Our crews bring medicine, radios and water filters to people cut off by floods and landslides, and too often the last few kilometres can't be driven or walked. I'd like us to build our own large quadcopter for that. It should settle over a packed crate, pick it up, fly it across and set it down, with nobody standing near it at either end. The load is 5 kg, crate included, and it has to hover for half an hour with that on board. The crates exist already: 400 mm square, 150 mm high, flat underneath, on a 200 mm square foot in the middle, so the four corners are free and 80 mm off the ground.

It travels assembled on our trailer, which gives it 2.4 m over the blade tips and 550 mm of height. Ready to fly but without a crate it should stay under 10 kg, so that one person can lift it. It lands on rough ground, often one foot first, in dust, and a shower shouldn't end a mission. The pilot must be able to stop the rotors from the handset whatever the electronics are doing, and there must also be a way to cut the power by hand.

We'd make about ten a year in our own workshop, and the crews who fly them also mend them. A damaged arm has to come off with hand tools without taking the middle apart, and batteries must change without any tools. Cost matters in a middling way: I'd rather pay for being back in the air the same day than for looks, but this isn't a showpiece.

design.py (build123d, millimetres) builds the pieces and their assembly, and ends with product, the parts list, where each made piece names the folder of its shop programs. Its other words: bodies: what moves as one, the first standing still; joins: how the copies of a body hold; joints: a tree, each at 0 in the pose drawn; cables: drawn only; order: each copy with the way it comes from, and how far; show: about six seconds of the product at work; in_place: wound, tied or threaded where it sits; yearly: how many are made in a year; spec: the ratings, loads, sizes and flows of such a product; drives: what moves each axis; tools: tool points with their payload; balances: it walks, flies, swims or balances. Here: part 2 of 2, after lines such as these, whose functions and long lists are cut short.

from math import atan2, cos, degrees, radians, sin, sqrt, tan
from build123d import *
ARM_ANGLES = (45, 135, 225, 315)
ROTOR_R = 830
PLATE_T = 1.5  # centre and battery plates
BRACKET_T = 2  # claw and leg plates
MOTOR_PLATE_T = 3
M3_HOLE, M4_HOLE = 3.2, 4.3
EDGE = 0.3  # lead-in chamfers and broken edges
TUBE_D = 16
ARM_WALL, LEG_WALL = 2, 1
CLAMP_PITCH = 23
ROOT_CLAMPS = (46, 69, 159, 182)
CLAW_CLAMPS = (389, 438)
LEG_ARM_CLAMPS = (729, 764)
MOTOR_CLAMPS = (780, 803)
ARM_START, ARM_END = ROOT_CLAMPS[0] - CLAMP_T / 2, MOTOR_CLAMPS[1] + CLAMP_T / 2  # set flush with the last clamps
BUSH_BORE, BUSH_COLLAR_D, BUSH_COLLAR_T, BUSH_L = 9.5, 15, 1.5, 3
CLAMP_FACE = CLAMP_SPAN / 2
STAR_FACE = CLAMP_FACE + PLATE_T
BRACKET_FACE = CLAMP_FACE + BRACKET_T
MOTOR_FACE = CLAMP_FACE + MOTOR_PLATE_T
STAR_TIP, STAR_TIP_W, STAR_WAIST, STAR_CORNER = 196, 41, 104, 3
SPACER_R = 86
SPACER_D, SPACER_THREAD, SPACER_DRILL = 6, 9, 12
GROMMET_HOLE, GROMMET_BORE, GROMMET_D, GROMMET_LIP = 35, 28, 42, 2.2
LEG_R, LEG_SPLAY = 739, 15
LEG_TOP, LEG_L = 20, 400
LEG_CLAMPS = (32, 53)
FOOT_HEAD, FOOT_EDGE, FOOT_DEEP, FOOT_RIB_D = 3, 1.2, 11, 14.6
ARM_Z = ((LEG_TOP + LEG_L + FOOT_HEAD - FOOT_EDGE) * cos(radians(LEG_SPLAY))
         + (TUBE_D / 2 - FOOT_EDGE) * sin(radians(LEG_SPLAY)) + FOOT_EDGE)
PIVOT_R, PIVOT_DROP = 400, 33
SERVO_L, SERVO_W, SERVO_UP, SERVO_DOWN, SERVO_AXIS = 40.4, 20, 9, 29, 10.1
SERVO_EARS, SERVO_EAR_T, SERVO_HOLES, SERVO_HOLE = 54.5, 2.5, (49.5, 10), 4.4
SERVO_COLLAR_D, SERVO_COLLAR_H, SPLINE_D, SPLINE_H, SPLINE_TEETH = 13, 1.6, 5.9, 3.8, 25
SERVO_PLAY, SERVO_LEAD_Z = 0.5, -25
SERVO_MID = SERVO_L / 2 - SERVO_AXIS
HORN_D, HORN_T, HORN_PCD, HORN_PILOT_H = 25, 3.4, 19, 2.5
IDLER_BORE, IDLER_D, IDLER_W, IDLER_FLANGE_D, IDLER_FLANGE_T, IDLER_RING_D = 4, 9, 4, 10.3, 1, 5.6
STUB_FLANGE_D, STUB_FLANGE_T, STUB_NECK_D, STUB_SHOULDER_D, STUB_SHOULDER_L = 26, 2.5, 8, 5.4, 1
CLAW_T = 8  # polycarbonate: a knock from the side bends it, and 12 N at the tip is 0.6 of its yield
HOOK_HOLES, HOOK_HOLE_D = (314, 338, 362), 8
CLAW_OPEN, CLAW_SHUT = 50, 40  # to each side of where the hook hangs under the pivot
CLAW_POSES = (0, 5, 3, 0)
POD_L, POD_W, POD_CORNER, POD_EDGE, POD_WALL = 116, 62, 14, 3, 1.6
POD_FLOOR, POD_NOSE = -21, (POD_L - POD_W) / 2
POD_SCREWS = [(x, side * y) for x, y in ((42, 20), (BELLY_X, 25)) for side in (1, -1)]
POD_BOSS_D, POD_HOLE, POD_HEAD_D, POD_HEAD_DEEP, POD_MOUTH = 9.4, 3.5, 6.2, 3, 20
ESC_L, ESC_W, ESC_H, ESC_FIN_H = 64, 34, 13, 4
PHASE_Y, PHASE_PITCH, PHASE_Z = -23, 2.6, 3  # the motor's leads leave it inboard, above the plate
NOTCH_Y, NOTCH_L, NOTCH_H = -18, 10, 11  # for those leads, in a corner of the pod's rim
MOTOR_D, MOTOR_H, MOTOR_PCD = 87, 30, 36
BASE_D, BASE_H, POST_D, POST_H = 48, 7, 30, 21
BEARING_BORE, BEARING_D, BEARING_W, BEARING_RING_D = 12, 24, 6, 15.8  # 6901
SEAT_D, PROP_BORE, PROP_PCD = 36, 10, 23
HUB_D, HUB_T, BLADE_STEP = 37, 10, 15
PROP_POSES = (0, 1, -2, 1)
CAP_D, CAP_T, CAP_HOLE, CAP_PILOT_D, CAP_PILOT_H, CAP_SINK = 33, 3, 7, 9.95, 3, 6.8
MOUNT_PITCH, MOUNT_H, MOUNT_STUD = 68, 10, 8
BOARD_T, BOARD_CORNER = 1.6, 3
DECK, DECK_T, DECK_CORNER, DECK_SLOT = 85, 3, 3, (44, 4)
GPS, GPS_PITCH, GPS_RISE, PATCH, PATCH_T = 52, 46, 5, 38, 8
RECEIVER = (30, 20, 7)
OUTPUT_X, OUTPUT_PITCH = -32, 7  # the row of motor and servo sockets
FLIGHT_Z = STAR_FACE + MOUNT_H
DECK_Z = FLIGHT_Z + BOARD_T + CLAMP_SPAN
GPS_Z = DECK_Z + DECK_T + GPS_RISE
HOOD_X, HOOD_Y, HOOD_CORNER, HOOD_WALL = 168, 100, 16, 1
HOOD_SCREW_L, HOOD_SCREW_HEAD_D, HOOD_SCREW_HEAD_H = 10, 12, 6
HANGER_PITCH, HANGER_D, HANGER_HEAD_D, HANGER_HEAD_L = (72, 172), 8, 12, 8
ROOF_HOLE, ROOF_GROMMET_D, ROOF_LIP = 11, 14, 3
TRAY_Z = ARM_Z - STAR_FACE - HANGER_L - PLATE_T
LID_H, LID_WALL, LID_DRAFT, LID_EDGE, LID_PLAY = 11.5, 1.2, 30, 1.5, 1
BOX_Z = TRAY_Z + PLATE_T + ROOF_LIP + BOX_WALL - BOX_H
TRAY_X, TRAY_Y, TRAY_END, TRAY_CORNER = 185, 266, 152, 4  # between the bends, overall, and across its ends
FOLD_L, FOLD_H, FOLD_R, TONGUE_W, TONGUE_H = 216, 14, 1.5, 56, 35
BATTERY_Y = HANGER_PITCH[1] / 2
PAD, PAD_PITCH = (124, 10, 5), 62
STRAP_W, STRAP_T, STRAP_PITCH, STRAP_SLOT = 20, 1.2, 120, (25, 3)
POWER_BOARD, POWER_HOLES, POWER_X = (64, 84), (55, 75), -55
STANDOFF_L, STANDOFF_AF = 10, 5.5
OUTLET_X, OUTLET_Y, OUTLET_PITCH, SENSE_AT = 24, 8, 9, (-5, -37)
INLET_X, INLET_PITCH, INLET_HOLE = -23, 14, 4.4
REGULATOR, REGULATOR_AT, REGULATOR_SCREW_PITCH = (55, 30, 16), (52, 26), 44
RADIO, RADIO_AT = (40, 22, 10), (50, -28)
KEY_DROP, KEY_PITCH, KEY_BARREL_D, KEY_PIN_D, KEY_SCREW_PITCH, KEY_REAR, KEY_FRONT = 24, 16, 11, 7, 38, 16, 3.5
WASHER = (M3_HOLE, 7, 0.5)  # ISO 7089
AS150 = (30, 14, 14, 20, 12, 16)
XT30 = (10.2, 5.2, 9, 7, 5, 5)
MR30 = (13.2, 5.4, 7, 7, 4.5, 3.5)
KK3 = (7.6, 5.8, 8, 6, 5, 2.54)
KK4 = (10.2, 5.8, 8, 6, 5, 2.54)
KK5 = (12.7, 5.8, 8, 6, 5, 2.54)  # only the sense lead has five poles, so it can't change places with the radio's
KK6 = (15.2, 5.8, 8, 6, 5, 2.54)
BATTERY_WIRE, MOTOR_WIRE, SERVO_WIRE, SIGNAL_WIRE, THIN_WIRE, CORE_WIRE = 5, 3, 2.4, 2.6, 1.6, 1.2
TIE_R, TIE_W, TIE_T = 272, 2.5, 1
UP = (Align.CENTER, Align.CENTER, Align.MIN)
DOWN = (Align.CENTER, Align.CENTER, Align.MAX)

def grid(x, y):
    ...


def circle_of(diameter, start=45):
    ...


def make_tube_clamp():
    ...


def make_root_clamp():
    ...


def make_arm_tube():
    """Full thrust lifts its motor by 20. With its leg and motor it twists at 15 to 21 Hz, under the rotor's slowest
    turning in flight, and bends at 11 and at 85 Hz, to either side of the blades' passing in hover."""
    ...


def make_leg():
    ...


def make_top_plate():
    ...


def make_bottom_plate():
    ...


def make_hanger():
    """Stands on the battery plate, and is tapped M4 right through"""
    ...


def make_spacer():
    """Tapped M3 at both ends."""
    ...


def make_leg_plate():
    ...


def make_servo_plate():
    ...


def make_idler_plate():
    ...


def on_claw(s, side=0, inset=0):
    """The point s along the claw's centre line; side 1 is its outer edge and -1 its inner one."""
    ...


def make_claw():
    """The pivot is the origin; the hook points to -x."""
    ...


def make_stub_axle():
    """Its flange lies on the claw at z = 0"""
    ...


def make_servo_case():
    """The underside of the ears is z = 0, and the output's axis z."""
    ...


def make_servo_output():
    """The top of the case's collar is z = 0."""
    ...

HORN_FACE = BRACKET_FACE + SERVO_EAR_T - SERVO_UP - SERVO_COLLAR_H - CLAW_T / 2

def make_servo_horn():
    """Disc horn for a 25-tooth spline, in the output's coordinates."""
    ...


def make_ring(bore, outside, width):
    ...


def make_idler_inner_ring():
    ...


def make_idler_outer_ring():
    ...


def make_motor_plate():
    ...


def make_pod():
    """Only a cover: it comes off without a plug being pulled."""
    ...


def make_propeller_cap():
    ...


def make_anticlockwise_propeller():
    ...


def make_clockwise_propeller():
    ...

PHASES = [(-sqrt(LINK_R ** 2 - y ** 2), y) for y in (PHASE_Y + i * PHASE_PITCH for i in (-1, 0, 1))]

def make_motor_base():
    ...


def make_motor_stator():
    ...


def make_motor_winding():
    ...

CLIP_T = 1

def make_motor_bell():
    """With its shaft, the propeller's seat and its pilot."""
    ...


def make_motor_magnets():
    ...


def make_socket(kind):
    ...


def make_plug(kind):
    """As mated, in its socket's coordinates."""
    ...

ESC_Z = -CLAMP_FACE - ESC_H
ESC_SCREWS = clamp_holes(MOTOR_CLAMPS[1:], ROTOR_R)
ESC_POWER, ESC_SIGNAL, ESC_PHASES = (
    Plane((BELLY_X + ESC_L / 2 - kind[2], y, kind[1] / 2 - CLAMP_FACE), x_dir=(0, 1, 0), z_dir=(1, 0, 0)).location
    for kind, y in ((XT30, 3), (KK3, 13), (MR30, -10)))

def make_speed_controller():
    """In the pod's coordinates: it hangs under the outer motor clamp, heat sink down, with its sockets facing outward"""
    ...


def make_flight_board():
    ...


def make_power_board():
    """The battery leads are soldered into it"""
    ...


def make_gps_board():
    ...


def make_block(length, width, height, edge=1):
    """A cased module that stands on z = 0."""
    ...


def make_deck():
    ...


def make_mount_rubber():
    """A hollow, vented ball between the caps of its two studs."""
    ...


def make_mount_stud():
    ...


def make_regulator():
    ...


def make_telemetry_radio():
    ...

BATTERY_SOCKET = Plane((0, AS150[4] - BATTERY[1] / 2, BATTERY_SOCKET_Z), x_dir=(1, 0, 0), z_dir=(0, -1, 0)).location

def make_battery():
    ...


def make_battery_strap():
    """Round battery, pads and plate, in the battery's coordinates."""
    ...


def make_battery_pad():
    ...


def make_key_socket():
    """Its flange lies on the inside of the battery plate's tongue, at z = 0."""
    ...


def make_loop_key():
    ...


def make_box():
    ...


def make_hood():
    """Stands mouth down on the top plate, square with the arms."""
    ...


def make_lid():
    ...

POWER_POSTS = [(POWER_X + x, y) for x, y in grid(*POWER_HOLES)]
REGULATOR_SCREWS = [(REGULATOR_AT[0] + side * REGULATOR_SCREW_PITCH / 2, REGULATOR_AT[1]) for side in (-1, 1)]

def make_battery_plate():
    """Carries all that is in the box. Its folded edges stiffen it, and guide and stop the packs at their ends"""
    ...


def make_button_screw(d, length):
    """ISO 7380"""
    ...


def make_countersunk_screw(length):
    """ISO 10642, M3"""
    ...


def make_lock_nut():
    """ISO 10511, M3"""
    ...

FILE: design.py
def make_hood_screw():
    """M3, with a knurled head for the fingers"""
    with BuildPart() as screw:
        with BuildSketch():
            Circle(HOOD_SCREW_HEAD_D / 2)
            with PolarLocations(HOOD_SCREW_HEAD_D / 2, 20):
                Rectangle(0.8, 0.8, mode=Mode.SUBTRACT)
        extrude(amount=HOOD_SCREW_HEAD_H)
        Cylinder(3 / 2, HOOD_SCREW_L, align=DOWN)
        chamfer(screw.edges().group_by(Axis.Z)[0], EDGE)
    return screw.part


def make_board_post():
    with BuildPart() as post:
        with BuildSketch():
            RegularPolygon(STANDOFF_AF / 2, 6, major_radius=False, rotation=30)
        extrude(amount=STANDOFF_L)
        Hole(3 / 2)
    return post.part


def make_foot_plug():
    """The tube's end lies on z = 0, and the tube runs down from it."""
    bore = TUBE_D / 2 - LEG_WALL
    with BuildPart() as plug:
        Cylinder(TUBE_D / 2, FOOT_HEAD, align=UP)
        fillet(plug.edges().group_by(Axis.Z)[-1], FOOT_EDGE)
        Cylinder(bore - 1.2, FOOT_DEEP, align=DOWN)
        with Locations(*[(0, 0, -2.4 * k) for k in range(1, 5)]):
            Cylinder(FOOT_RIB_D / 2, 0.9, align=UP)
        Cylinder(bore - 2.4, FOOT_DEEP, align=DOWN, mode=Mode.SUBTRACT)
    return plug.part


def make_grommet(hole, bore, outside, lip):
    with BuildPart() as grommet:
        with Locations((0, 0, -lip), (0, 0, PLATE_T)):
            Cylinder(outside / 2, lip, align=UP)
        Cylinder(hole / 2, PLATE_T, align=UP)
        Hole(bore / 2)
        fillet(grommet.edges().group_by(Axis.Z)[0] + grommet.edges().group_by(Axis.Z)[-1], 0.8)
    return grommet.part


def make_cable_bush():
    """Lines an arm's end. It is slit, and goes round the leads once their plugs have passed the bare bore"""
    with BuildPart() as bush:
        Cylinder(TUBE_D / 2 - ARM_WALL + 0.3, BUSH_L, align=UP)
        Cylinder(BUSH_COLLAR_D / 2, BUSH_COLLAR_T, align=DOWN)
        chamfer(bush.edges().group_by(Axis.Z)[-1], EDGE)
        Hole(BUSH_BORE / 2)
        Box(0.3, BUSH_COLLAR_D, 2 * BUSH_L, align=(Align.CENTER, Align.MIN, Align.CENTER), mode=Mode.SUBTRACT)
    return bush.part


LEAD_Y = (TUBE_D + SIGNAL_WIRE) / 2 + 0.1


def make_cable_tie():
    """Round the arm and the servo lead beside it; the arm runs along x."""
    with BuildPart() as tie:
        with BuildSketch(Plane.YZ):
            for grow, mode in ((TIE_T, Mode.ADD), (0, Mode.SUBTRACT)):
                Circle(TUBE_D / 2 + grow, mode=mode)
                with Locations((LEAD_Y / 2, 0)):
                    SlotCenterToCenter(LEAD_Y, SIGNAL_WIRE + 0.4 + 2 * grow, mode=mode)
        extrude(amount=TIE_W / 2, both=True)
        with Locations((0, 0, TUBE_D / 2 + TIE_T / 2)):
            Box(4.7, 5, 3.6, align=UP)
    return tie.part


# ---------------------------------------------------------------- places

FLIP = Rot(180, 0, 0)
ARMS = [Pos(0, 0, ARM_Z) * Rot(0, 0, angle) for angle in ARM_ANGLES]
CENTRE = ARMS[0]
LEG = Pos(LEG_R, 0, 0) * Rot(0, 90 - LEG_SPLAY, 0)
SIDEWAYS = Rot(-90, 0, 0)  # screws across the arm, pinched from the servo's side
UPRIGHT = Rot(90, 0, 0)  # a flat piece set beside the arm
ON_TUBE = Plane((0, 0, 0), x_dir=(0, 1, 0), z_dir=(1, 0, 0)).location

# The twelve clamps of an arm, with the tube along x and the screws along z; the first two are the wide ones
CLAMPS = ([Pos(r, 0, 0) for r in ROOT_CLAMPS[::-1]] + [Pos(r, 0, 0) * SIDEWAYS for r in CLAW_CLAMPS + LEG_ARM_CLAMPS]
          + [LEG * Pos(d, 0, 0) * SIDEWAYS for d in LEG_CLAMPS] + [Pos(r, 0, 0) * Rot(0, 0, 180) for r in MOTOR_CLAMPS])
AT_ROOT, AT_CLAW, AT_KNEE, AT_LEG, AT_MOTOR = range(4), range(4, 6), range(6, 8), range(8, 10), range(10, 12)
SLIT_POST, SOLID_POST = (Pos(0, side * CLAMP_PITCH / 2, 0) for side in (1, -1))
SANDWICHED = list(zip(CLAMPS, [STAR_FACE] * 4 + [BRACKET_FACE] * 6))  # the clamps between two plates, and the plates' outer faces
PLATE_SCREWS = (SOLID_POST, SOLID_POST * FLIP, SLIT_POST * FLIP)

PODS = [arm * Pos(ROTOR_R, 0, 0) for arm in ARMS]
MOTORS = [pod * Pos(0, 0, MOTOR_FACE) for pod in PODS]
ROTORS = [motor * Rot(0, 0, pose) for motor, pose in zip(MOTORS, PROP_POSES)]
PIVOTS = [arm * Pos(PIVOT_R, 0, -PIVOT_DROP) for arm in ARMS]
SERVOS = [pivot * Pos(0, BRACKET_FACE + SERVO_EAR_T, 0) * UPRIGHT * Rot(0, 0, 180) for pivot in PIVOTS]
CLAWS = [pivot * Rot(0, pose, 0) * UPRIGHT for pivot, pose in zip(PIVOTS, CLAW_POSES)]
OUTPUT = Pos(0, 0, -CLAW_T / 2 - HORN_FACE)
IDLER = Pos(0, 0, CLAMP_FACE - IDLER_FLANGE_T)

FLIGHT = CENTRE * Pos(0, 0, FLIGHT_Z)
POWER = Pos(POWER_X, 0, TRAY_Z - STANDOFF_L) * FLIP
BATTERIES = [Rot(0, 0, turn) * Pos(0, BATTERY_Y, TRAY_Z - PAD[2]) for turn in (0, 180)]
KEY = Plane((TRAY_X / 2 + FOLD_R, 0, TRAY_Z - KEY_DROP), x_dir=(0, 1, 0), z_dir=(1, 0, 0)).location
SPACERS = circle_of(2 * SPACER_R, 0)
HANGERS = grid(*HANGER_PITCH)
MOUNTS = grid(MOUNT_PITCH, MOUNT_PITCH)

# Sockets on the boards, as x, y and turn: motor and servo of arms 4, 3, 1 and 2, and the rest
OUTPUT_ARMS = (3, 2, 0, 1)
OUTPUT_SOCKETS = [(OUTPUT_X, (2 * OUTPUT_ARMS.index(k) + servo - 3.5) * OUTPUT_PITCH, 0) for servo in (0, 1) for k in range(4)]
RECEIVER_SOCKET, GPS_SOCKET = (0, -33, 0), (0, 33.5, 0)
SENSE_SOCKET, RADIO_SOCKET, SERVO_RAIL_SOCKET = (33, 15, 90), (33, 0, 90), (33, -16, 90)
OUTLETS = [(OUTLET_X, OUTLET_Y + i * OUTLET_PITCH, 180) for i in (-2, -1, 1, 2, 0)]  # arms 1 to 4, and the servo regulator
INLET, SENSE_OUTLET = (INLET_X, 0, 90), (*SENSE_AT, 0)


def on_board(board, socket):
    return board * Pos(socket[0], socket[1], BOARD_T) * Rot(0, 0, socket[2])


KK3_SOCKETS = [on_board(FLIGHT, s) for s in OUTPUT_SOCKETS]
KK4_SOCKETS = [on_board(FLIGHT, s) for s in (RADIO_SOCKET, RECEIVER_SOCKET)]
KK5_SOCKETS = [on_board(FLIGHT, SENSE_SOCKET), on_board(POWER, SENSE_OUTLET)]
KK6_SOCKET = on_board(FLIGHT, GPS_SOCKET)
XT30_SOCKETS = [*[on_board(POWER, s) for s in OUTLETS], on_board(FLIGHT, SERVO_RAIL_SOCKET)]

if __name__ == "__main__":
    tube_clamp, root_clamp, arm_tube, leg = make_tube_clamp(), make_root_clamp(), make_arm_tube(), make_leg()
    leg_plate, spacer, hanger = make_leg_plate(), make_spacer(), make_hanger()
    servo_plate, idler_plate, claw, stub_axle = make_servo_plate(), make_idler_plate(), make_claw(), make_stub_axle()
    servo_case, servo_output, servo_horn = make_servo_case(), make_servo_output(), make_servo_horn()
    idler_outer, idler_inner = make_idler_outer_ring(), make_idler_inner_ring()
    motor_plate, pod, cap, esc = make_motor_plate(), make_pod(), make_propeller_cap(), make_speed_controller()
    base, stator, winding = make_motor_base(), make_motor_stator(), make_motor_winding()
    bell, magnets, circlip = make_motor_bell(), make_motor_magnets(), make_ring(BEARING_BORE - 1, BEARING_BORE + 3, CLIP_T)
    outer_ring, inner_ring = make_ring(BEARING_RING_D + 0.1, BEARING_D, BEARING_W), make_ring(BEARING_BORE, BEARING_RING_D, BEARING_W)
    anticlockwise, clockwise = make_anticlockwise_propeller(), make_clockwise_propeller()
    m3 = {length: make_button_screw(3, length) for length in (6, 8, 10, 12, 14, 16, 22, 25, 35)}
    cap_screw, m4_screw, m3_nut, washer = make_countersunk_screw(20), make_button_screw(4, 8), make_lock_nut(), make_ring(*WASHER)
    grommet = make_grommet(GROMMET_HOLE, GROMMET_BORE, GROMMET_D, GROMMET_LIP)
    roof_grommet = make_grommet(ROOF_HOLE, HANGER_D, ROOF_GROMMET_D, ROOF_LIP)
    foot, tie, post, hood_screw = make_foot_plug(), make_cable_tie(), make_board_post(), make_hood_screw()
    mount_rubber, mount_stud, sleeve = make_mount_rubber(), make_mount_stud(), make_ring(M3_HOLE, SPACER_D, GPS_RISE)
    battery, strap, pad, bush = make_battery(), make_battery_strap(), make_battery_pad(), make_cable_bush()
    sockets = {kind: make_socket(kind) for kind in (XT30, KK3, KK4, KK5, KK6)}
    plugs = {kind: make_plug(kind) for kind in (AS150, XT30, MR30, KK3, KK4, KK5, KK6)}
    servo_ears = [s * Pos(x - SERVO_MID, y, 0) for s in SERVOS for x, y in grid(*SERVO_HOLES)]
    gps_screws = [CENTRE * Pos(x, y, GPS_Z) for x, y in grid(GPS_PITCH, GPS_PITCH)]

    assembly = Compound(children=[
        CENTRE * Pos(0, 0, -STAR_FACE) * make_bottom_plate(),  # Bottom plate-1
        CENTRE * Pos(0, 0, CLAMP_FACE) * make_top_plate(),  # Top plate-1
        *[Pos(x, y, ARM_Z - CLAMP_FACE) * spacer for x, y in SPACERS],  # Spacer
        *[Pos(x, y, ARM_Z) * FLIP * Pos(0, 0, STAR_FACE) * m3[8] for x, y in SPACERS],  # Spacer screw
        *[Pos(0, 0, z) * grommet for z in (ARM_Z - STAR_FACE, ARM_Z + CLAMP_FACE, TRAY_Z)],  # Grommet
        *[arm * Pos(ARM_START, 0, 0) * arm_tube for arm in ARMS],  # Arm tube
        *[arm * place * ON_TUBE * root_clamp for arm in ARMS for place in CLAMPS[:2]],  # Root clamp
        *[arm * place * ON_TUBE * tube_clamp for arm in ARMS for place in CLAMPS[2:]],  # Tube clamp
        *[arm * place * s * Pos(0, 0, z) * m3[8] for arm in ARMS for place, z in SANDWICHED for s in PLATE_SCREWS],  # Clamp screw
        *[arm * place * SLIT_POST * Pos(0, 0, z) * m3[22] for arm in ARMS for place, z in SANDWICHED],  # Pinch screw
        *[arm * CLAMPS[i] * SOLID_POST * Pos(0, 0, MOTOR_FACE) * m3[10] for arm in ARMS for i in AT_MOTOR],  # Motor plate screw
        *[arm * CLAMPS[i] * SLIT_POST * Pos(0, 0, MOTOR_FACE) * m3[25] for arm in ARMS for i in AT_MOTOR],  # Motor pinch screw
        *[arm * Pos(LEG_R, y, 0) * UPRIGHT * leg_plate for arm in ARMS for y in (BRACKET_FACE, -CLAMP_FACE)],  # Leg plate
        *[arm * LEG * Pos(LEG_TOP, 0, 0) * leg for arm in ARMS],  # Leg
        *[arm * LEG * Pos(LEG_TOP + LEG_L, 0, 0) * Rot(0, 90, 0) * foot for arm in ARMS],  # Foot plug
        *[arm * Pos(TIE_R, 0, 0) * tie for arm in ARMS],  # Cable tie

        *[arm * Pos(PIVOT_R, BRACKET_FACE, 0) * UPRIGHT * servo_plate for arm in ARMS],  # Servo plate
        *[arm * Pos(PIVOT_R, -CLAMP_FACE, 0) * UPRIGHT * idler_plate for arm in ARMS],  # Idler plate
        *[place * servo_case for place in SERVOS],  # Servo case
        *[ear * FLIP * washer for ear in servo_ears],  # Servo washer
        *[ear * FLIP * Pos(0, 0, WASHER[2]) * m3[12] for ear in servo_ears],  # Servo screw
        *[ear * Pos(0, 0, SERVO_EAR_T + BRACKET_T) * m3_nut for ear in servo_ears],  # Servo nut
        *[place * OUTPUT * servo_output for place in CLAWS],  # Servo output
        *[place * OUTPUT * servo_horn for place in CLAWS],  # Servo horn
        *[place * Pos(0, 0, HORN_PILOT_H - CLAW_T / 2) * m3[8] for place in CLAWS],  # Horn screw
        *[place * Pos(0, 0, -CLAW_T / 2) * claw for place in CLAWS],  # Claw
        *[place * Pos(0, 0, CLAW_T / 2) * stub_axle for place in CLAWS],  # Stub axle
        *[place * Pos(x, y, CLAW_T / 2 + STUB_FLANGE_T) * m3[14] for place in CLAWS for x, y in circle_of(HORN_PCD)],  # Claw screw
        *[place * IDLER * idler_outer for place in CLAWS],  # Idler outer ring
        *[place * IDLER * idler_inner for place in CLAWS],  # Idler inner ring

        *[place * Pos(0, 0, CLAMP_FACE) * motor_plate for place in PODS],  # Motor plate
        *[arm * Pos(r, 0, 0) * Rot(0, turn, 0) * bush for arm in ARMS for r, turn in ((ARM_START, 90), (ARM_END, -90))],  # Cable bush
        *[place * pod for place in PODS],  # Pod
        *[place * Pos(x, y, POD_FLOOR + POD_HEAD_DEEP) * FLIP * m3[35] for place in PODS for x, y in POD_SCREWS],  # Pod screw
        *[place * esc for place in PODS],  # Speed controller
        *[place * Pos(x, y, ESC_Z + ESC_FIN_H) * FLIP * m3[14] for place in PODS for x, y in ESC_SCREWS],  # Controller screw
        *[place * base for place in MOTORS],  # Motor base
        *[place * stator for place in MOTORS],  # Motor stator
        *[place * winding for place in MOTORS],  # Motor winding
        *[place * Pos(0, 0, z) * outer_ring for place in MOTORS for z in (0, POST_H - BEARING_W)],  # Motor outer ring
        *[place * Pos(0, 0, z) * inner_ring for place in ROTORS for z in (0, POST_H - BEARING_W)],  # Motor inner ring
        *[place * bell for place in ROTORS],  # Motor bell
        *[place * magnets for place in ROTORS],  # Motor magnets
        *[place * Pos(0, 0, -CLIP_T) * circlip for place in ROTORS],  # Motor circlip
        *[place * Pos(x, y, -MOTOR_PLATE_T) * FLIP * m4_screw for place in MOTORS for x, y in circle_of(MOTOR_PCD)],  # Motor screw
        *[place * Pos(0, 0, MOTOR_H) * anticlockwise for place in ROTORS[0::2]],  # Anticlockwise propeller
        *[place * Pos(0, 0, MOTOR_H) * clockwise for place in ROTORS[1::2]],  # Clockwise propeller
        *[place * Pos(0, 0, MOTOR_H + HUB_T) * cap for place in ROTORS],  # Propeller cap
        *[place * Pos(x, y, MOTOR_H + HUB_T + CAP_T) * cap_screw for place in ROTORS for x, y in circle_of(PROP_PCD)],  # Cap screw

        *[CENTRE * Pos(x, y, STAR_FACE) * mount_rubber for x, y in MOUNTS],  # Mount rubber
        *[CENTRE * Pos(x, y, z) * way * mount_stud for x, y in MOUNTS for z, way in ((STAR_FACE, Pos()), (FLIGHT_Z, FLIP))],  # Mount stud
        *[CENTRE * Pos(x, y, CLAMP_FACE) * FLIP * m3_nut for x, y in MOUNTS],  # Mount nut
        FLIGHT * make_flight_board(),  # Flight board-1
        *[FLIGHT * Pos(x, y, BOARD_T) * spacer for x, y in MOUNTS],  # Spacer
        CENTRE * Pos(0, 0, DECK_Z) * make_deck(),  # Deck-1
        *[CENTRE * Pos(x, y, DECK_Z + DECK_T) * m3[10] for x, y in MOUNTS],  # Deck screw
        CENTRE * Pos(0, 0, DECK_Z) * FLIP * make_block(*RECEIVER),  # Receiver-1
        CENTRE * Pos(0, 0, GPS_Z) * make_gps_board(),  # GPS board-1
        CENTRE * Pos(0, 0, GPS_Z + BOARD_T) * make_block(PATCH, PATCH, PATCH_T, 2),  # GPS antenna-1
        *[place * Pos(0, 0, -GPS_RISE) * sleeve for place in gps_screws],  # GPS sleeve
        *[place * Pos(0, 0, BOARD_T) * m3[16] for place in gps_screws],  # GPS screw
        *[place * Pos(0, 0, -GPS_RISE - DECK_T) * FLIP * m3_nut for place in gps_screws],  # GPS nut
        CENTRE * Pos(0, 0, STAR_FACE) * make_hood(),  # Hood-1
        *[Pos(x, y, ARM_Z + STAR_FACE + HOOD_WALL) * hood_screw for x, y in SPACERS],  # Hood screw

        *[Pos(x, y, TRAY_Z + PLATE_T) * hanger for x, y in HANGERS],  # Hanger
        *[Pos(x, y, ARM_Z - CLAMP_FACE) * m4_screw for x, y in HANGERS],  # Hanger screw
        *[Pos(x, y, TRAY_Z + PLATE_T + ROOF_LIP) * roof_grommet for x, y in HANGERS],  # Roof grommet
        Pos(0, 0, BOX_Z) * make_box(),  # Box-1
        Pos(0, 0, BOX_Z + LID_H) * FLIP * make_lid(),  # Lid-1
        Pos(0, 0, TRAY_Z) * make_battery_plate(),  # Battery plate-1
        *[Pos(x, y, TRAY_Z) * FLIP * m4_screw for x, y in HANGERS],  # Hanger screw
        *[place * Pos(0, side * PAD_PITCH / 2, 0) * pad for place in BATTERIES for side in (-1, 1)],  # Battery pad
        *[place * battery for place in BATTERIES],  # Battery
        *[place * Pos(side * STRAP_PITCH / 2, 0, 0) * strap for place in BATTERIES for side in (-1, 1)],  # Battery strap
        POWER * make_power_board(),  # Power board-1
        *[Pos(x, y, TRAY_Z - STANDOFF_L) * post for x, y in POWER_POSTS],  # Board post
        *[Pos(x, y, TRAY_Z + PLATE_T) * m3[6] for x, y in POWER_POSTS + REGULATOR_SCREWS],  # Plate screw
        *[Pos(x, y, TRAY_Z - STANDOFF_L - BOARD_T) * FLIP * m3[6] for x, y in POWER_POSTS],  # Board screw
        Pos(*REGULATOR_AT, TRAY_Z) * FLIP * make_regulator(),  # Servo regulator-1
        Pos(*RADIO_AT, TRAY_Z) * FLIP * make_telemetry_radio(),  # Telemetry radio-1
        KEY * make_key_socket(),  # Key socket-1
        KEY * make_loop_key(),  # Loop key-1
        *[KEY * Pos(side * KEY_SCREW_PITCH / 2, 0, PLATE_T) * m3[6] for side in (-1, 1)],  # Key screw

        *[place * BATTERY_SOCKET * plugs[AS150] for place in BATTERIES],  # Battery plug
        *[place * sockets[XT30] for place in XT30_SOCKETS],  # Power socket
        *[place * plugs[XT30] for place in XT30_SOCKETS + [p * ESC_POWER for p in PODS]],  # Power plug
        *[place * ESC_PHASES * plugs[MR30] for place in PODS],  # Phase plug
        *[place * sockets[KK3] for place in KK3_SOCKETS],  # Signal socket
        *[place * plugs[KK3] for place in KK3_SOCKETS + [p * ESC_SIGNAL for p in PODS]],  # Signal plug
        *[place * sockets[KK4] for place in KK4_SOCKETS],  # Data socket
        *[place * plugs[KK4] for place in KK4_SOCKETS],  # Data plug
        *[place * sockets[KK5] for place in KK5_SOCKETS],  # Sense socket
        *[place * plugs[KK5] for place in KK5_SOCKETS],  # Sense plug
        KK6_SOCKET * sockets[KK6],  # GPS socket-1
        KK6_SOCKET * plugs[KK6],  # GPS plug-1
    ])


# ---------------------------------------------------------------- product

def copies(name, first=0, count=1):
    return [f"{name}-{first + i + 1}" for i in range(count)]


def of_arm(k, name, each=1):
    return copies(name, k * each, each)


def clamps_of(k, clamps):
    names = of_arm(k, "Root clamp", 2) + of_arm(k, "Tube clamp", len(CLAMPS) - 2)
    return [names[i] for i in clamps]


def screws_of(k, clamps, far):
    """The screws that hold those clamps to the plate on the pinch screws' side, or to the far one."""
    names = of_arm(k, "Clamp screw", len(PLATE_SCREWS) * len(SANDWICHED))
    return [names[len(PLATE_SCREWS) * i + j] for i in clamps for j in ((1, 2) if far else (0,))]


def pinch_screws(k, clamps):
    names = of_arm(k, "Pinch screw", len(SANDWICHED)) + of_arm(k, "Motor pinch screw", 2)
    return [names[i] for i in clamps]


def propeller_of(k):
    return f"{'Clockwise' if k % 2 else 'Anticlockwise'} propeller-{k // 2 + 1}"


def at(place, x=0, y=0, z=0):
    return (place * Pos(x, y, z)).position


def way(place, x, y, z):
    return at(place, x, y, z) - at(place)


def tapped(d, places, start, end, male=False):
    return [{"male": male, "d": d, "pitch": {3: 0.5, 4: 0.7}[d], "from": [x, y, start], "to": [x, y, end]} for x, y in places]


def bought(name, material, finish, grams, **more):
    return {"bought": name, "material": material, "finish": finish, "grams": grams, **more}


def put(names, source=(0, 0, 1), travel=50):
    return {"put": names, "from": list(source), "travel": travel}


def pole(socket, kind, i=0):
    """The back of a mated plug at one of its poles."""
    return at(socket, i * kind[5], 0, kind[2] + kind[3])


def level(point, z):
    return Vector(point.X, point.Y, z)


def cable(d, colour, corners, bend=0):
    """A cable along straights between the corners, each rounded to a set radius, or to less where its straights are short."""
    corners = [Vector(c) for c in corners]
    runs = [b - a for a, b in zip(corners, corners[1:])]
    share = [0, *[tan(radians(a.get_angle(b)) / 2) for a, b in zip(runs, runs[1:])], 0]
    fits = [run.length / max(a + b, 1e-9) for run, a, b in zip(runs, share, share[1:])]
    through = [(corners[0], runs[0])]
    for i in range(1, len(runs)):
        back = share[i] * min(fits[i - 1], fits[i], max(bend, 3.3 * d) * (1 if share[i] > 0.5 else 3.5))
        through += [(corners[i] - runs[i - 1].normalized() * back, runs[i - 1]), (corners[i] + runs[i].normalized() * back, runs[i])]
    through.append((corners[-1], runs[-1]))
    kept = [now for now, then in zip(through, through[1:]) if (then[0] - now[0]).length > 0.5] + through[-1:]
    return {"d": d, "finish": f"{colour} rubber", "through": [["frame", list(p), list(v.normalized())] for p, v in kept]}


def cores(colours, corners):
    """A lead of thin cores, side by side round one line."""
    ahead = [(b - a).normalized() for a, b in zip(corners, corners[1:])]
    made = []
    for i, colour in enumerate(colours):
        aside, line = Plane((0, 0, 0), z_dir=ahead[0]).x_dir.rotate(Axis((0, 0, 0), ahead[0]), 360 * i / len(colours)) * 0.7, []
        for corner, before, after in zip(corners, ahead[:1] + ahead, ahead + ahead[-1:]):
            lean = aside.dot(after) / (1 + before.dot(after))
            line.append(corner + aside - before * lean)
            aside -= (before + after) * lean
        made.append(cable(CORE_WIRE, colour, line, bend=3.3 * SIGNAL_WIRE))
    return made


ORANGE, BROWN = "#e8a064", "#5a3422"
UNDER_BOARD = STAR_FACE + GROMMET_LIP + 2.3  # where leads pass between the top plate and the flight board
LOOP_TOP = DECK_Z - 4
UNDER_PLUGS = pole(XT30_SOCKETS[0], XT30).Z - 10


def output_loop(i, reach):
    """From a socket of the output row, out and round, and back under the flight board."""
    x, y, _ = OUTPUT_SOCKETS[i]
    return [pole(KK3_SOCKETS[i], KK3), at(CENTRE, x, y, LOOP_TOP), at(CENTRE, -reach, 1.6 * y, LOOP_TOP - 6),
            at(CENTRE, -reach, 1.8 * y, UNDER_BOARD), at(CENTRE, x, 0.7 * y, UNDER_BOARD)]


def up_the_middle(start, z, x, y, end):
    """From under the battery plate, up through the grommets and round the far edge of the flight board."""
    middle, rim = at(CENTRE, x, y), (CENTRE.inverse() * Pos(end)).position
    return [start, level(start, z), level(middle, z), at(CENTRE, x, y, UNDER_BOARD), at(CENTRE, rim.X + 18, rim.Y, UNDER_BOARD),
            at(CENTRE, rim.X + 18, rim.Y, LOOP_TOP), at(CENTRE, rim.X, rim.Y, LOOP_TOP), end]


def into_nose(pod, end, start_x, z):
    """Over the speed controller, round in the pod's nose, and back to a plug."""
    plug = (pod.inverse() * Pos(end)).position
    return [at(pod, start_x, plug.Y, z), at(pod, plug.X + 11, plug.Y, z), at(pod, plug.X + 11, plug.Y, plug.Z), end]


def arm_cables(k):
    arm, pod = ARMS[k], PODS[k]
    leads = []
    for side, colour in ((1, "red"), (-1, "black")):
        start, y = pole(XT30_SOCKETS[k], XT30, side / 2), side * (MOTOR_WIRE / 2 + 0.1)
        leads.append(cable(MOTOR_WIRE, colour, [
            start, level(start, UNDER_PLUGS), level(at(arm, 10, y), UNDER_PLUGS), at(arm, 10, y, -2), at(arm, ARM_END + 10, y, -2),
            *into_nose(pod, pole(pod * ESC_POWER, XT30, side / 2), 6, 8.5)]))
    leads.extend(cores((ORANGE, BROWN), [
        *output_loop(k, 66 + 3 * k), at(arm, 8, 0, UNDER_BOARD), at(arm, 8, 0, 2.5), at(arm, ARM_END + 10, 0, 2.5),
        *into_nose(pod, pole(pod * ESC_SIGNAL, KK3), 2, 7)]))
    # The servo's lead has its spare length in a coil between the centre plates, and hangs in a loop beyond its tie.
    end = at(SERVOS[k], SERVO_AXIS, 0, SERVO_LEAD_Z)
    coil = [at(arm, *p) for p in ((105, 23, -9), (148, 21, -9), (148, 23, 9), (128, 25, 9), (128, 27, -9), (150, 26, -9))]
    loop = [at(arm, TIE_R + x, LEAD_Y + y, z) for x, y, z in ((12, 0, 0), (16, 2, -28), (40, 2, -28), (52, 0, 0))]
    leads.extend(cores((ORANGE, "red", BROWN), [
        *output_loop(4 + k, 78 - 3 * k), at(arm, 6, 6, UNDER_BOARD), at(arm, 6, 6, 0), at(arm, 60, 25, 0), *coil, at(arm, STAR_TIP, 18, 0),
        at(arm, TIE_R - 40, LEAD_Y, 0), *loop, at(arm, CLAW_CLAMPS[0] - 30, LEAD_Y, 0), at(arm, CLAW_CLAMPS[0] - 20, 22, -PIVOT_DROP + 5),
        end + way(arm, -14, 0, 0), end]))
    # The motor's leads arch over the inner end of its plate and drop into the pod's notch, so their plug passes no hole.
    low, high, turn = CLAMP_FACE - NOTCH_H + 3, MOTOR_FACE + PHASE_Z + 6, -POD_L / 2 - 10
    for i, (x, y) in zip((-1, 0, 1), PHASES):
        leads.append(cable(SERVO_WIRE, "black", [
            at(MOTORS[k], x - SERVO_WIRE / 2, y, PHASE_Z), at(MOTORS[k], -MOTOR_D / 2, y, PHASE_Z), at(pod, turn + 12, y, high),
            at(pod, turn, y, high), at(pod, turn, y, low), at(pod, -22, y, low), *into_nose(pod, pole(pod * ESC_PHASES, MR30, i), -6, low)]))
    return leads


def centre_cables():
    leads = []
    for battery, side, colours in zip(BATTERIES, (1, -1), (("black", "red"), ("red", "black"))):
        to_board, to_key = (pole(battery * BATTERY_SOCKET, AS150, side * i / 2) for i in (-1, 1))
        inlet, barrel = at(on_board(POWER, INLET), -side * INLET_PITCH / 2), at(KEY, side * KEY_PITCH / 2, 0, -KEY_REAR)
        leads.append(cable(BATTERY_WIRE, colours[0], [to_board, Vector(to_board.X, inlet.Y, to_board.Z), level(inlet, to_board.Z), inlet]))
        leads.append(cable(BATTERY_WIRE, colours[1], [to_key, Vector(to_key.X, barrel.Y, to_key.Z), level(barrel, to_key.Z) - Vector(40, 0, 0),
                                                      barrel - Vector(12, 0, 0), barrel]))
    for side, colour in ((1, "red"), (-1, "black")):
        feed, supply = (Vector(REGULATOR_AT[0] + x, REGULATOR_AT[1] + side * 2.5, TRAY_Z - REGULATOR[2]) for x in (20, -20))
        start = pole(XT30_SOCKETS[4], XT30, side / 2)
        leads.append(cable(SERVO_WIRE, colour, [start, level(start, UNDER_PLUGS - 5 - side * 1.3), level(feed, UNDER_PLUGS - 5 - side * 1.3), feed]))
        leads.append(cable(SERVO_WIRE, colour, up_the_middle(supply, supply.Z - 10, side * 1.5, -1.5, pole(XT30_SOCKETS[5], XT30, side / 2))))
    sense, radio = pole(KK5_SOCKETS[1], KK5), Vector(RADIO_AT[0] - 12, RADIO_AT[1], TRAY_Z - RADIO[2])
    leads.append(cable(SIGNAL_WIRE, "black", up_the_middle(sense, UNDER_PLUGS - 4, -1.5, 1.5, pole(KK5_SOCKETS[0], KK5))))
    leads.append(cable(SIGNAL_WIRE, "black", up_the_middle(radio, radio.Z - 10, 1.5, 1.5, pole(KK4_SOCKETS[0], KK4))))
    z = DECK_Z - RECEIVER[2] / 2
    leads.append(cable(THIN_WIRE, "black", [at(CENTRE, 0, -RECEIVER[1] / 2, z), at(CENTRE, *RECEIVER_SOCKET[:2], z), pole(KK4_SOCKETS[1], KK4)]))
    z = GPS_Z + BOARD_T / 2
    leads.append(cable(THIN_WIRE, "black", [at(CENTRE, 0, GPS / 2, z), at(CENTRE, *GPS_SOCKET[:2], z), pole(KK6_SOCKET, KK6)]))
    return leads


def arm_steps(k):
    """Claw bracket, leg bracket and motor mount are screwed together aside; each then slides onto the tube and is pinched."""
    n, side, back = k + 1, way(ARMS[k], 0, 1, 0), way(ARMS[k], 0, -1, 0)
    inward, outward, footward = way(ARMS[k], -1, 0, 0), way(ARMS[k], 1, 0, 0), way(ARMS[k] * LEG, 1, 0, 0)
    knee = [*AT_KNEE, *AT_LEG]
    motor = [c for name, each in (("base", 1), ("stator", 1), ("winding", 1), ("outer ring", 2), ("inner ring", 2), ("bell", 1),
                                  ("magnets", 1), ("circlip", 1)) for c in of_arm(k, f"Motor {name}", each)]
    return [
        {"group": f"idler {n}", "steps": [{"put": [f"Idler plate-{n}"]}, put([f"Idler outer ring-{n}", f"Idler inner ring-{n}"], side)]},
        {"group": f"claw {n}", "steps": [
            {"put": [f"Servo plate-{n}"]}, put(clamps_of(k, AT_CLAW), back), put(screws_of(k, AT_CLAW, far=False), side),
            put([f"Servo case-{n}", f"Servo output-{n}"], side),
            put(of_arm(k, "Servo washer", 4), side), put(of_arm(k, "Servo screw", 4), side), put(of_arm(k, "Servo nut", 4), back),
            put([f"Servo horn-{n}"], back), put([f"Horn screw-{n}"], back), put([f"Claw-{n}"], back),
            put([f"Stub axle-{n}"], back), put(of_arm(k, "Claw screw", 4), back),
            put([f"@idler {n}"], back), put(screws_of(k, AT_CLAW, far=True), back)]},
        {"group": f"leg {n}", "steps": [
            {"put": [f"Leg plate-{2 * n - 1}"]}, put(clamps_of(k, knee), back), put(screws_of(k, knee, far=False), side),
            put([f"Leg plate-{2 * n}"], back), put(screws_of(k, knee, far=True), back),
            put([f"Leg-{n}"], footward, 60), put(pinch_screws(k, AT_LEG), side), put([f"Foot plug-{n}"], footward)]},
        {"group": f"motor mount {n}", "steps": [
            {"put": [f"Motor plate-{n}"]}, put(clamps_of(k, AT_MOTOR), BELOW), put(of_arm(k, "Motor plate screw", 2))]},
        {"group": f"arm {n}", "steps": [
            {"put": [f"Arm tube-{n}"]}, put([f"@leg {n}"], inward, ARM_END), put(pinch_screws(k, AT_KNEE), side),
            put([f"@claw {n}"], inward, ARM_END - PIVOT_R + 100), put(pinch_screws(k, AT_CLAW), side),
            put([f"@motor mount {n}"], outward), put(pinch_screws(k, AT_MOTOR)),
            put([f"Cable bush-{2 * n - 1}"], inward), put([f"Cable bush-{2 * n}"], outward, 100),
            put(motor), put(of_arm(k, "Motor screw", 4), BELOW),
            put([f"Speed controller-{n}"], BELOW), put(of_arm(k, "Controller screw", 2), BELOW),
            put([f"Power plug-{6 + n}", f"Signal plug-{8 + n}", f"Phase plug-{n}"], outward),
            put([f"Pod-{n}"], BELOW, 60), put(of_arm(k, "Pod screw", len(POD_SCREWS)), BELOW),
            {"put": [f"Cable tie-{n}"], "in_place": "tied"}]}]


EACH_ARM, BELOW = range(4), (0, 0, -1)
HOOKS = [at(claw, *on_claw(HOOK_HOLES[-1] + 20, -1)) for claw in CLAWS]
FLIGHT_SOCKETS = copies("Signal socket", 0, 8) + ["Power socket-6", "Sense socket-1"] + copies("Data socket", 0, 2) + ["GPS socket-1"]
POWER_SOCKETS = copies("Power socket", 0, 5) + ["Sense socket-2"]
FLIGHT_PLUGS, POWER_PLUGS = ([name.replace("socket", "plug") for name in names] for names in (FLIGHT_SOCKETS, POWER_SOCKETS))

MOTOR_NAME = "brushless outrunner motor 8110, 90 KV, 48 V, 25 A, 2.5 N m"

SERVO_NAME = "brushless servo 40 x 20 with steel gears and aluminium case, 12 V, 4 A, 10 N m"
IDLER_NAME = "flanged ball bearing F684ZZ, 4 x 9 x 4"
MOUNT_NAME = "hollow silicone buffer mount 12 x 10, 0.35 N/mm, bonded to two studs M3 x 8"
GPS_NAME = "GPS module with compass and patch antenna, 5 V 0.3 W"
TUBE_NAME = "roll-wrapped carbon tube, 150 GPa, cut to length"
STRONG_PLATE = {"material": "aluminium 7075-T6", "finish": "black anodised"}
BLACK_ALLOY = {"material": "aluminium 6061-T6", "finish": "black anodised"}
MILKY = {"material": "PP", "finish": "translucent white plastic"}
BRIGHT, DARK = {"finish": "stainless steel"}, {"finish": "blackened steel"}

product = {
    "name": "Rescue quadcopter with four claws",
    "yearly": 10,
    "balances": True,
    "pieces": {
        "Top plate": {"folder": "top_plate", **STRONG_PLATE},
        "Bottom plate": {"folder": "bottom_plate", **STRONG_PLATE},
        "Leg plate": {"folder": "leg_plate", **BLACK_ALLOY},
        "Servo plate": {"folder": "servo_plate", **BLACK_ALLOY},
        "Idler plate": {"folder": "idler_plate", **BLACK_ALLOY},
        "Battery plate": {"folder": "battery_plate", "material": "aluminium 5052-H32", "finish": "aluminium"},
        "Tube clamp": {"folder": "tube_clamp", **BLACK_ALLOY},
        "Root clamp": {"folder": "root_clamp", **BLACK_ALLOY},
        "Hanger": {"folder": "hanger", "material": "aluminium 6061-T6", "finish": "aluminium"},
        "Spacer": {"folder": "spacer", **BLACK_ALLOY},
        "Motor plate": {"folder": "motor_plate", **BLACK_ALLOY},
        "Stub axle": {"folder": "stub_axle", "material": "aluminium 7075-T6", "finish": "aluminium"},
        "Propeller cap": {"folder": "propeller_cap", "material": "aluminium 6061-T6", "finish": "aluminium"},
        "Claw": {"folder": "claw", "material": "PC", "finish": "clear"},
        "Deck": {"folder": "deck", "material": "acrylic", "finish": "#5c6460 plastic"},
        "Pod": {"folder": "pod", "material": "ASA", "finish": "black plastic"},
        "Box": {"folder": "box", **MILKY},
        "Lid": {"folder": "lid", **MILKY},
        "Hood": {"folder": "hood", **MILKY},
        "Battery pad": {"folder": "battery_pad", "material": "foam", "finish": "light grey rubber"},
        "Flight board": {"folder": "flight_board", "material": "FR4", "finish": "green plastic"},
        "Power board": {"folder": "power_board", "material": "FR4", "finish": "green plastic"},

        "Arm tube": bought(f"{TUBE_NAME}, 16 x 12 x {ARM_END - ARM_START:g}", "carbon fibre", "#1c1f1d plastic", 104),
        "Leg": bought(f"{TUBE_NAME}, 16 x 14 x {LEG_L}", "carbon fibre", "#1c1f1d plastic", 29),
        "Anticlockwise propeller": bought("carbon propeller 29 x 9.5 inch, anticlockwise", "carbon fibre", "#202422 paint", 107),
        "Clockwise propeller": bought("carbon propeller 29 x 9.5 inch, clockwise", "carbon fibre", "#202422 paint", 107),
        "Motor base": bought(MOTOR_NAME, "aluminium 7075", "black anodised", 30, threads=tapped(4, circle_of(MOTOR_PCD), 0, BASE_H)),
        "Motor stator": bought(MOTOR_NAME, "electrical steel", "steel", 72),
        "Motor winding": bought(MOTOR_NAME, "copper", "copper", 46),
        "Motor outer ring": bought(MOTOR_NAME, "bearing steel", "steel", 7),
        "Motor inner ring": bought(MOTOR_NAME, "bearing steel", "steel", 3),
        "Motor bell": bought(MOTOR_NAME, "aluminium and steel", "dark grey anodised", 62,
                             threads=tapped(3, circle_of(PROP_PCD), MOTOR_H, MOTOR_H - 8)),
        "Motor magnets": bought(MOTOR_NAME, "neodymium", "nickel", 24),
        "Motor circlip": bought(MOTOR_NAME, "spring steel", "blackened steel", 0.6),
        "Speed controller": bought("brushless speed controller 40 A, up to 52 V, with current and speed limit, heat sink and capacitors",
                                   "aluminium", "black anodised", 50),
        "Servo case": bought(SERVO_NAME, "aluminium", "black anodised", 84),
        "Servo output": bought(SERVO_NAME, "hardened steel", "steel", 2, threads=tapped(3, [(0, 0)], SPLINE_H, SPLINE_H - 7)),
        "Servo horn": bought("servo disc horn, 25 teeth, 25 mm, aluminium", "aluminium", "black anodised", 4,
                             threads=tapped(3, circle_of(HORN_PCD), HORN_FACE, HORN_FACE - HORN_T)),
        "Idler outer ring": bought(IDLER_NAME, "bearing steel", "steel", 0.8),
        "Idler inner ring": bought(IDLER_NAME, "bearing steel", "steel", 0.3),
        "Battery": bought("lithium battery pack in a hard case, 6S, 22.2 V, 16 Ah, 7 C, two-pole AS150U socket, with protection and thermistor",
                          "lithium cells in ABS", "light grey plastic", 1750),
        "Battery strap": bought("hook-and-loop strap 20 x 400", "nylon webbing", "light grey fabric", 6, flexible=True),
        "Servo regulator": bought("switching regulator module, 60 V to 12 V, 20 A", "aluminium", "aluminium", 45,
                                  threads=tapped(3, [(side * REGULATOR_SCREW_PITCH / 2, 0) for side in (-1, 1)], 0, 7)),
        "Telemetry radio": bought("telemetry radio module 868 MHz, 5 V 0.5 W, with antenna", "ABS", "grey plastic", 18),
        "Receiver": bought("radio control receiver 2.4 GHz with a switched output, 5 V 0.2 W", "ABS", "black plastic", 6),
        "GPS board": bought(GPS_NAME, "FR4", "#3a403d plastic", 9),
        "GPS antenna": bought(GPS_NAME, "ceramic", "white plastic", 22),
        "Key socket": bought("anti-spark arming socket, two 7 mm poles, 150 A, panel mount with brass inserts", "PA6", "black plastic", 18,
                             threads=tapped(3, [(side * KEY_SCREW_PITCH / 2, 0) for side in (-1, 1)], 0, -5)),
        "Loop key": bought("arming loop key, two 7 mm poles, 150 A", "PA6", "red plastic", 14),
        "Battery plug": bought("AS150U plug, 2 poles, 70 A, 140 A peak", "PA6", "black plastic", 15),
        "Power socket": bought("XT30 board socket, 15 A, 30 A peak", "PA6", "yellow plastic", 1),
        "Power plug": bought("XT30 plug, 15 A, 30 A peak", "PA6", "yellow plastic", 1),
        "Phase plug": bought("MR30 plug, 3 poles, 15 A, 30 A peak", "PA6", "yellow plastic", 1.4),
        "Signal socket": bought("keyed header KK 2.54, 3 poles, 4 A", "PA6", "black plastic", 0.3),
        "Signal plug": bought("keyed plug KK 2.54, 3 poles, 4 A", "PA6", "black plastic", 0.3),
        "Data socket": bought("keyed header KK 2.54, 4 poles, 4 A", "PA6", "black plastic", 0.4),
        "Data plug": bought("keyed plug KK 2.54, 4 poles, 4 A", "PA6", "black plastic", 0.4),
        "Sense socket": bought("keyed header KK 2.54, 5 poles, 4 A", "PA6", "black plastic", 0.5),
        "Sense plug": bought("keyed plug KK 2.54, 5 poles, 4 A", "PA6", "black plastic", 0.5),
        "GPS socket": bought("keyed header KK 2.54, 6 poles, 4 A", "PA6", "black plastic", 0.6),
        "GPS plug": bought("keyed plug KK 2.54, 6 poles, 4 A", "PA6", "black plastic", 0.6),
        "Mount rubber": bought(MOUNT_NAME, "silicone, 30 shore a", "black rubber", 0.3),
        "Mount stud": bought(MOUNT_NAME, "zinc steel", "zinc steel", 1, threads=tapped(3, [(0, 0)], 0, -MOUNT_STUD, True)),
        "Board post": bought("hexagon standoff M3 x 10, female-female, 5.5 across flats, brass", "brass", "brass", 1.8,
                             threads=tapped(3, [(0, 0)], 0, STANDOFF_L)),
        "GPS sleeve": bought("aluminium round spacer M3 x 5, plain, outside 6", "aluminium", "black anodised", 0.3),
        "Hood screw": bought("thumb screw M3 x 10, steel, with knurled plastic head 12 x 6", "PA6", "black plastic", 1.3,
                             threads=tapped(3, [(0, 0)], 0, -HOOD_SCREW_L, True)),
        "Foot plug": bought("ribbed rubber foot plug for a 14 mm bore, head 16", "rubber", "black rubber", 1.4),
        "Grommet": bought("open rubber grommet, groove 35 x 1.5, bore 28, lips 42", "rubber", "black rubber", 4.7),
        "Roof grommet": bought("open rubber grommet, groove 11 x 1.5, bore 8, lips 14", "rubber", "black rubber", 0.8),
        "Cable bush": bought("slit rubber cable bush with collar for a 12 mm hole, bore 9.5", "rubber", "black rubber", 0.4),
        "Cable tie": bought("cable tie 2.5 x 100, nylon, 80 N", "pa66", "grey plastic", 0.3, flexible=True),
        # Screws and studs in tapped holes carry a nylon locking patch, which their names leave out
        "Pinch screw": {"bought": "ISO7380 M3x22", **BRIGHT},
        "Motor pinch screw": {"bought": "ISO7380 M3x25", **BRIGHT},
        "Motor plate screw": {"bought": "ISO7380 M3x10", **BRIGHT},
        "Pod screw": {"bought": "ISO7380 M3x35", **BRIGHT},
        "GPS screw": {"bought": "ISO7380 M3x16", **DARK},
        "Deck screw": {"bought": "ISO7380 M3x10", **DARK},
        **{name: {"bought": "ISO7380 M3x14", **BRIGHT} for name in ("Claw screw", "Controller screw")},
        **{name: {"bought": "ISO7380 M3x8", **BRIGHT} for name in ("Clamp screw", "Spacer screw", "Horn screw")},
        **{name: {"bought": "ISO7380 M3x6", **BRIGHT} for name in ("Plate screw", "Board screw", "Key screw")},
        **{name: {"bought": "ISO7380 M4x8", **BRIGHT} for name in ("Motor screw", "Hanger screw")},
        "Servo screw": {"bought": "ISO7380 M3x12", **DARK},
        "Cap screw": {"bought": "ISO10642 M3x20", **DARK},
        **{name: {"bought": "ISO10511 M3", **BRIGHT} for name in ("Mount nut", "GPS nut")},
        "Servo nut": {"bought": "ISO10511 M3", **DARK},
        "Servo washer": {"bought": "ISO7089 M3", **DARK},
    },
    "bodies": {
        "frame": ["Bottom plate-1"],
        **{f"rotor {k + 1}": [*of_arm(k, "Motor bell"), *of_arm(k, "Motor magnets"), *of_arm(k, "Motor circlip"),
                              *of_arm(k, "Motor inner ring", 2), propeller_of(k), *of_arm(k, "Propeller cap"), *of_arm(k, "Cap screw", 4)]
           for k in EACH_ARM},
        **{f"claw {k + 1}": [*[f"{name}-{k + 1}" for name in ("Claw", "Servo output", "Servo horn", "Horn screw", "Stub axle", "Idler inner ring")],
                             *of_arm(k, "Claw screw", 4)] for k in EACH_ARM},
    },
    "joins": [
        *[[ring, f"{'Leg' if i in AT_LEG else 'Arm tube'}-{k + 1}", "clamp"]
          for k in EACH_ARM for i, ring in enumerate(clamps_of(k, range(len(CLAMPS))))],
        *[[f"{a}-{k + 1}", f"{b}-{k + 1}", how] for k in EACH_ARM for a, b, how in (
            ("Foot plug", "Leg", "press"), ("Cable tie", "Arm tube", "tie"), ("Idler outer ring", "Idler plate", "press"))],
        # A demountable retaining compound sets once the bracket is bolted, so the idler takes no axial preload.
        *[[f"Idler inner ring-{k + 1}", f"Stub axle-{k + 1}", "glue"] for k in EACH_ARM],
        *[[f"Cable bush-{2 * k + end + 1}", f"Arm tube-{k + 1}", "press"] for k in EACH_ARM for end in (0, 1)],
        *[[socket, "Flight board-1", "solder"] for socket in FLIGHT_SOCKETS],
        *[[socket, "Power board-1", "solder"] for socket in POWER_SOCKETS],
        # Plugs and the loop key are pushed in by hand and held by their sprung contacts: no press fits
        ["Loop key-1", "Key socket-1", "press"],
        *[[plug, socket, "press"] for plug, socket in zip(FLIGHT_PLUGS + POWER_PLUGS, FLIGHT_SOCKETS + POWER_SOCKETS)],
        *[[plug, f"Speed controller-{k + 1}", "press"] for k in EACH_ARM
          for plug in (f"Power plug-{7 + k}", f"Signal plug-{9 + k}", f"Phase plug-{k + 1}")],
        *[[f"Battery plug-{k + 1}", f"Battery-{k + 1}", "press"] for k in (0, 1)],
        # The straps close with hook and loop
        *[[f"Battery strap-{i + 1}", held, "tie"] for i in range(4) for held in (f"Battery-{i // 2 + 1}", "Battery plate-1")],
        # Pads, receiver and radio sit on double-sided tape
        *[[pad, "Battery plate-1", "glue"] for pad in copies("Battery pad", 0, 4)],
        ["Receiver-1", "Deck-1", "glue"], ["Telemetry radio-1", "Battery plate-1", "glue"],
        ["Lid-1", "Box-1", "snap"],
    ],
    "joints": [
        *[{"name": f"rotor {k + 1}", "type": "hinge", "on": "frame", "moves": f"rotor {k + 1}",
           "at": list(at(MOTORS[k], z=POST_H / 2)), "axis": [0, 0, -1 if k % 2 else 1]} for k in EACH_ARM],
        *[{"name": f"claw {k + 1}", "type": "hinge", "on": "frame", "moves": f"claw {k + 1}", "at": list(at(PIVOTS[k])),
           "axis": list(way(ARMS[k], 0, 1, 0)), "range": [-CLAW_OPEN - CLAW_POSES[k], CLAW_SHUT - CLAW_POSES[k]]} for k in EACH_ARM],
    ],
    "drives": [
        *[{"joint": f"rotor {n}", "by": [f"Motor stator-{n}", f"Motor magnets-{n}"], "rated": 1.3, "peak": 2.5, "speed": 19200, "brake": False}
          for n in (1, 2, 3, 4)],
        *[{"joint": f"claw {n}", "by": [f"Servo case-{n}", f"Servo output-{n}"], "rated": 3.3, "peak": 10, "speed": 200, "brake": False}
          for n in (1, 2, 3, 4)],
    ],
    # The load is flown with the claws 15 to 40 degrees shut, where the hooks cradle it, and is let go by opening them. Fully shut,
    # it asks 2.9 N m of each servo in hover and 5.9 at 2 g. The craft lands with its claws wide open or shut, 44 or more above its feet.
    "tools": [{"on": f"Claw-{k + 1}", "at": list(HOOKS[k]), "payload_kg": 1.25} for k in EACH_ARM],
    # Rails
    # - 44.4 V, 30 A in hover and 105 A at peak: two 6S packs in series through the loop key; 6 mm2, soldered into the power board at J1.
    # - 44.4 V, 25 A at peak each: 30 A blade fuses, power board J2 to J5, 1.5 mm2 inside the arms, to the controllers, three phases to
    #   each motor. The controllers are set to 25 A and 3200 rpm; 66 N of thrust asks 2.3 N m there, which is 23 A and 39 V.
    # - 12 V, 16 A with all servos stalled: a 7.5 A blade fuse, power board J6, the 20 A regulator, 1 mm2 to the flight board, and
    #   there a 4 A fuse for each servo.
    # - 5 V, 0.4 A: the fused converter on the power board, through the sense lead to the flight board; a spare from the servo rail.
    # - 3.3 V, 60 mA: made on the flight board for its processor, gyroscope, accelerometer and barometer.
    # Signals
    # - Flight board J1 to J4: a pulse to each controller, inside the arm. The motors need no encoder, brake or fan.
    # - Flight board J5 to J8: pulse and supply to each servo, outside the arm. Each servo has its own potentiometer.
    # - Flight board J10 to power board J7: the five-pole sense lead, with 5 V, the packs' voltage and current, and two grounds.
    # - Flight board J9, J11 and J12: receiver, telemetry radio, and GPS with compass.
    # Stop: the pulses to the controllers pass a gate that only the receiver's run line opens, so a switch on the transmitter stops
    # the rotors from afar whatever the processor does. The loop key isolates the packs, and is handled only with that switch off.
    "cables": [*[lead for k in EACH_ARM for lead in arm_cables(k)], *centre_cables()],
    # The leads are drawn through each arm before its bushes go in, and through the grommets once the arms are in; the battery leads
    # are soldered to board, plugs and key socket on the bench. The steps name only the plugs
    # An arm is changed from outside: hood and pod off, plugs and bushes out, four pinch screws slackened from above, and it slides off its leads.
    "order": [
        *[step for k in EACH_ARM for step in arm_steps(k)],
        {"group": "top", "steps": [
            {"put": ["Top plate-1"]}, put(["Grommet-2"]),
            *[put([f"Mount rubber-{i + 1}", *copies("Mount stud", 2 * i, 2)]) for i in range(4)], put(copies("Mount nut", 0, 4), BELOW)]},
        {"group": "flight board", "steps": [{"put": ["Flight board-1"]}, put(FLIGHT_SOCKETS)]},
        {"group": "deck", "steps": [
            {"put": ["Deck-1"]}, put(copies("GPS sleeve", 0, 4)), put(["GPS board-1", "GPS antenna-1"]), put(copies("GPS screw", 0, 4)),
            put(copies("GPS nut", 0, 4), BELOW), put(["Receiver-1"], BELOW)]},
        {"group": "power board", "steps": [{"put": ["Power board-1"]}, put(POWER_SOCKETS, BELOW)]},
        {"group": "battery plate", "steps": [
            {"put": ["Battery plate-1"]}, put(["Grommet-3"]), put(copies("Battery pad", 0, 4), BELOW),
            put([*copies("Board post", 0, 4), "Servo regulator-1", "Telemetry radio-1"], BELOW), put(copies("Plate screw", 0, 6)),
            put(["@power board"], BELOW), put(copies("Board screw", 0, 4), BELOW),
            put(["Key socket-1"], way(KEY, 0, 0, -1), 8), put(copies("Key screw", 0, 2), way(KEY, 0, 0, 1), 20),
            {"put": copies("Battery strap", 0, 4), "in_place": "threaded"}]},
        {"group": "box", "steps": [{"put": ["Box-1"]}, put(copies("Roof grommet", 0, 4))]},
        {"put": ["Bottom plate-1"]}, put(["Grommet-1"]), put(copies("Hanger", 0, 4), BELOW), put(copies("Hanger screw", 0, 4)),
        put(copies("Spacer", 0, 4)), put(copies("Spacer screw", 0, 4), BELOW),
        *[step for k in EACH_ARM for step in (put(clamps_of(k, AT_ROOT)), put(screws_of(k, AT_ROOT, far=True), BELOW))],
        put(["@top"]), put([screw for k in EACH_ARM for screw in screws_of(k, AT_ROOT, far=False)]),
        *[step for k in EACH_ARM for step in (put([f"@arm {k + 1}"], way(ARMS[k], 1, 0, 0), STAR_TIP), put(pinch_screws(k, AT_ROOT)))],
        put(["@box"], BELOW), put(["@battery plate"], BELOW, 90), put(copies("Hanger screw", 4, 4), BELOW, 90), put(POWER_PLUGS, BELOW, 60),
        put(["@flight board"]), put(FLIGHT_PLUGS[:-2]), put(copies("Spacer", 4, 4)), put(["@deck"]), put(copies("Deck screw", 0, 4)),
        {"put": ["Data plug-2"], "path": [[0, 0, KK4[4] + 1], list(way(CENTRE, 0, -30, 0))]}, put(["GPS plug-1"]),
        put(["Hood-1"], travel=70), put(copies("Hood screw", 0, 4)),
        put(copies("Battery", 0, 2), BELOW, 80),
        put(["Battery plug-1"], (0, -1, 0), 14), put(["Battery plug-2"], (0, 1, 0), 14), put(["Lid-1"], BELOW, 20),
        put([propeller_of(k) for k in EACH_ARM]), put(copies("Propeller cap", 0, 4)), put(copies("Cap screw", 0, 16)),
        put(["Loop key-1"], way(KEY, 0, 0, 1), 25),
    ],
    "show": [
        {"move": {**{f"rotor {k + 1}": 360 for k in EACH_ARM}, **{f"claw {k + 1}": -CLAW_OPEN - CLAW_POSES[k] for k in EACH_ARM}}, "seconds": 1.5},
        {"move": {**{f"rotor {k + 1}": 1080 for k in EACH_ARM}, **{f"claw {k + 1}": CLAW_SHUT - CLAW_POSES[k] for k in EACH_ARM}}, "seconds": 2},
        {"move": {f"rotor {k + 1}": 2520 for k in EACH_ARM}, "seconds": 1.5, "steady": True},
        {"move": {**{f"rotor {k + 1}": 2880 for k in EACH_ARM}, **{f"claw {k + 1}": 0 for k in EACH_ARM}}, "seconds": 1.5},
    ],
    # Loads: full thrust, and a quarter of the payload at the 2 g that it gives.
    "spec": {"grams": 8950, "volts": 44.4, "watts": 1360, "run_hours": 0.5, "loads": [
        *[{"on": f"Motor plate-{k + 1}", "newtons": 66, "way": [0, 0, 1], "at": list(at(MOTORS[k]))} for k in EACH_ARM],
        *[{"on": f"Claw-{k + 1}", "newtons": 25, "way": [0, 0, -1], "at": list(HOOKS[k])} for k in EACH_ARM]]},
}
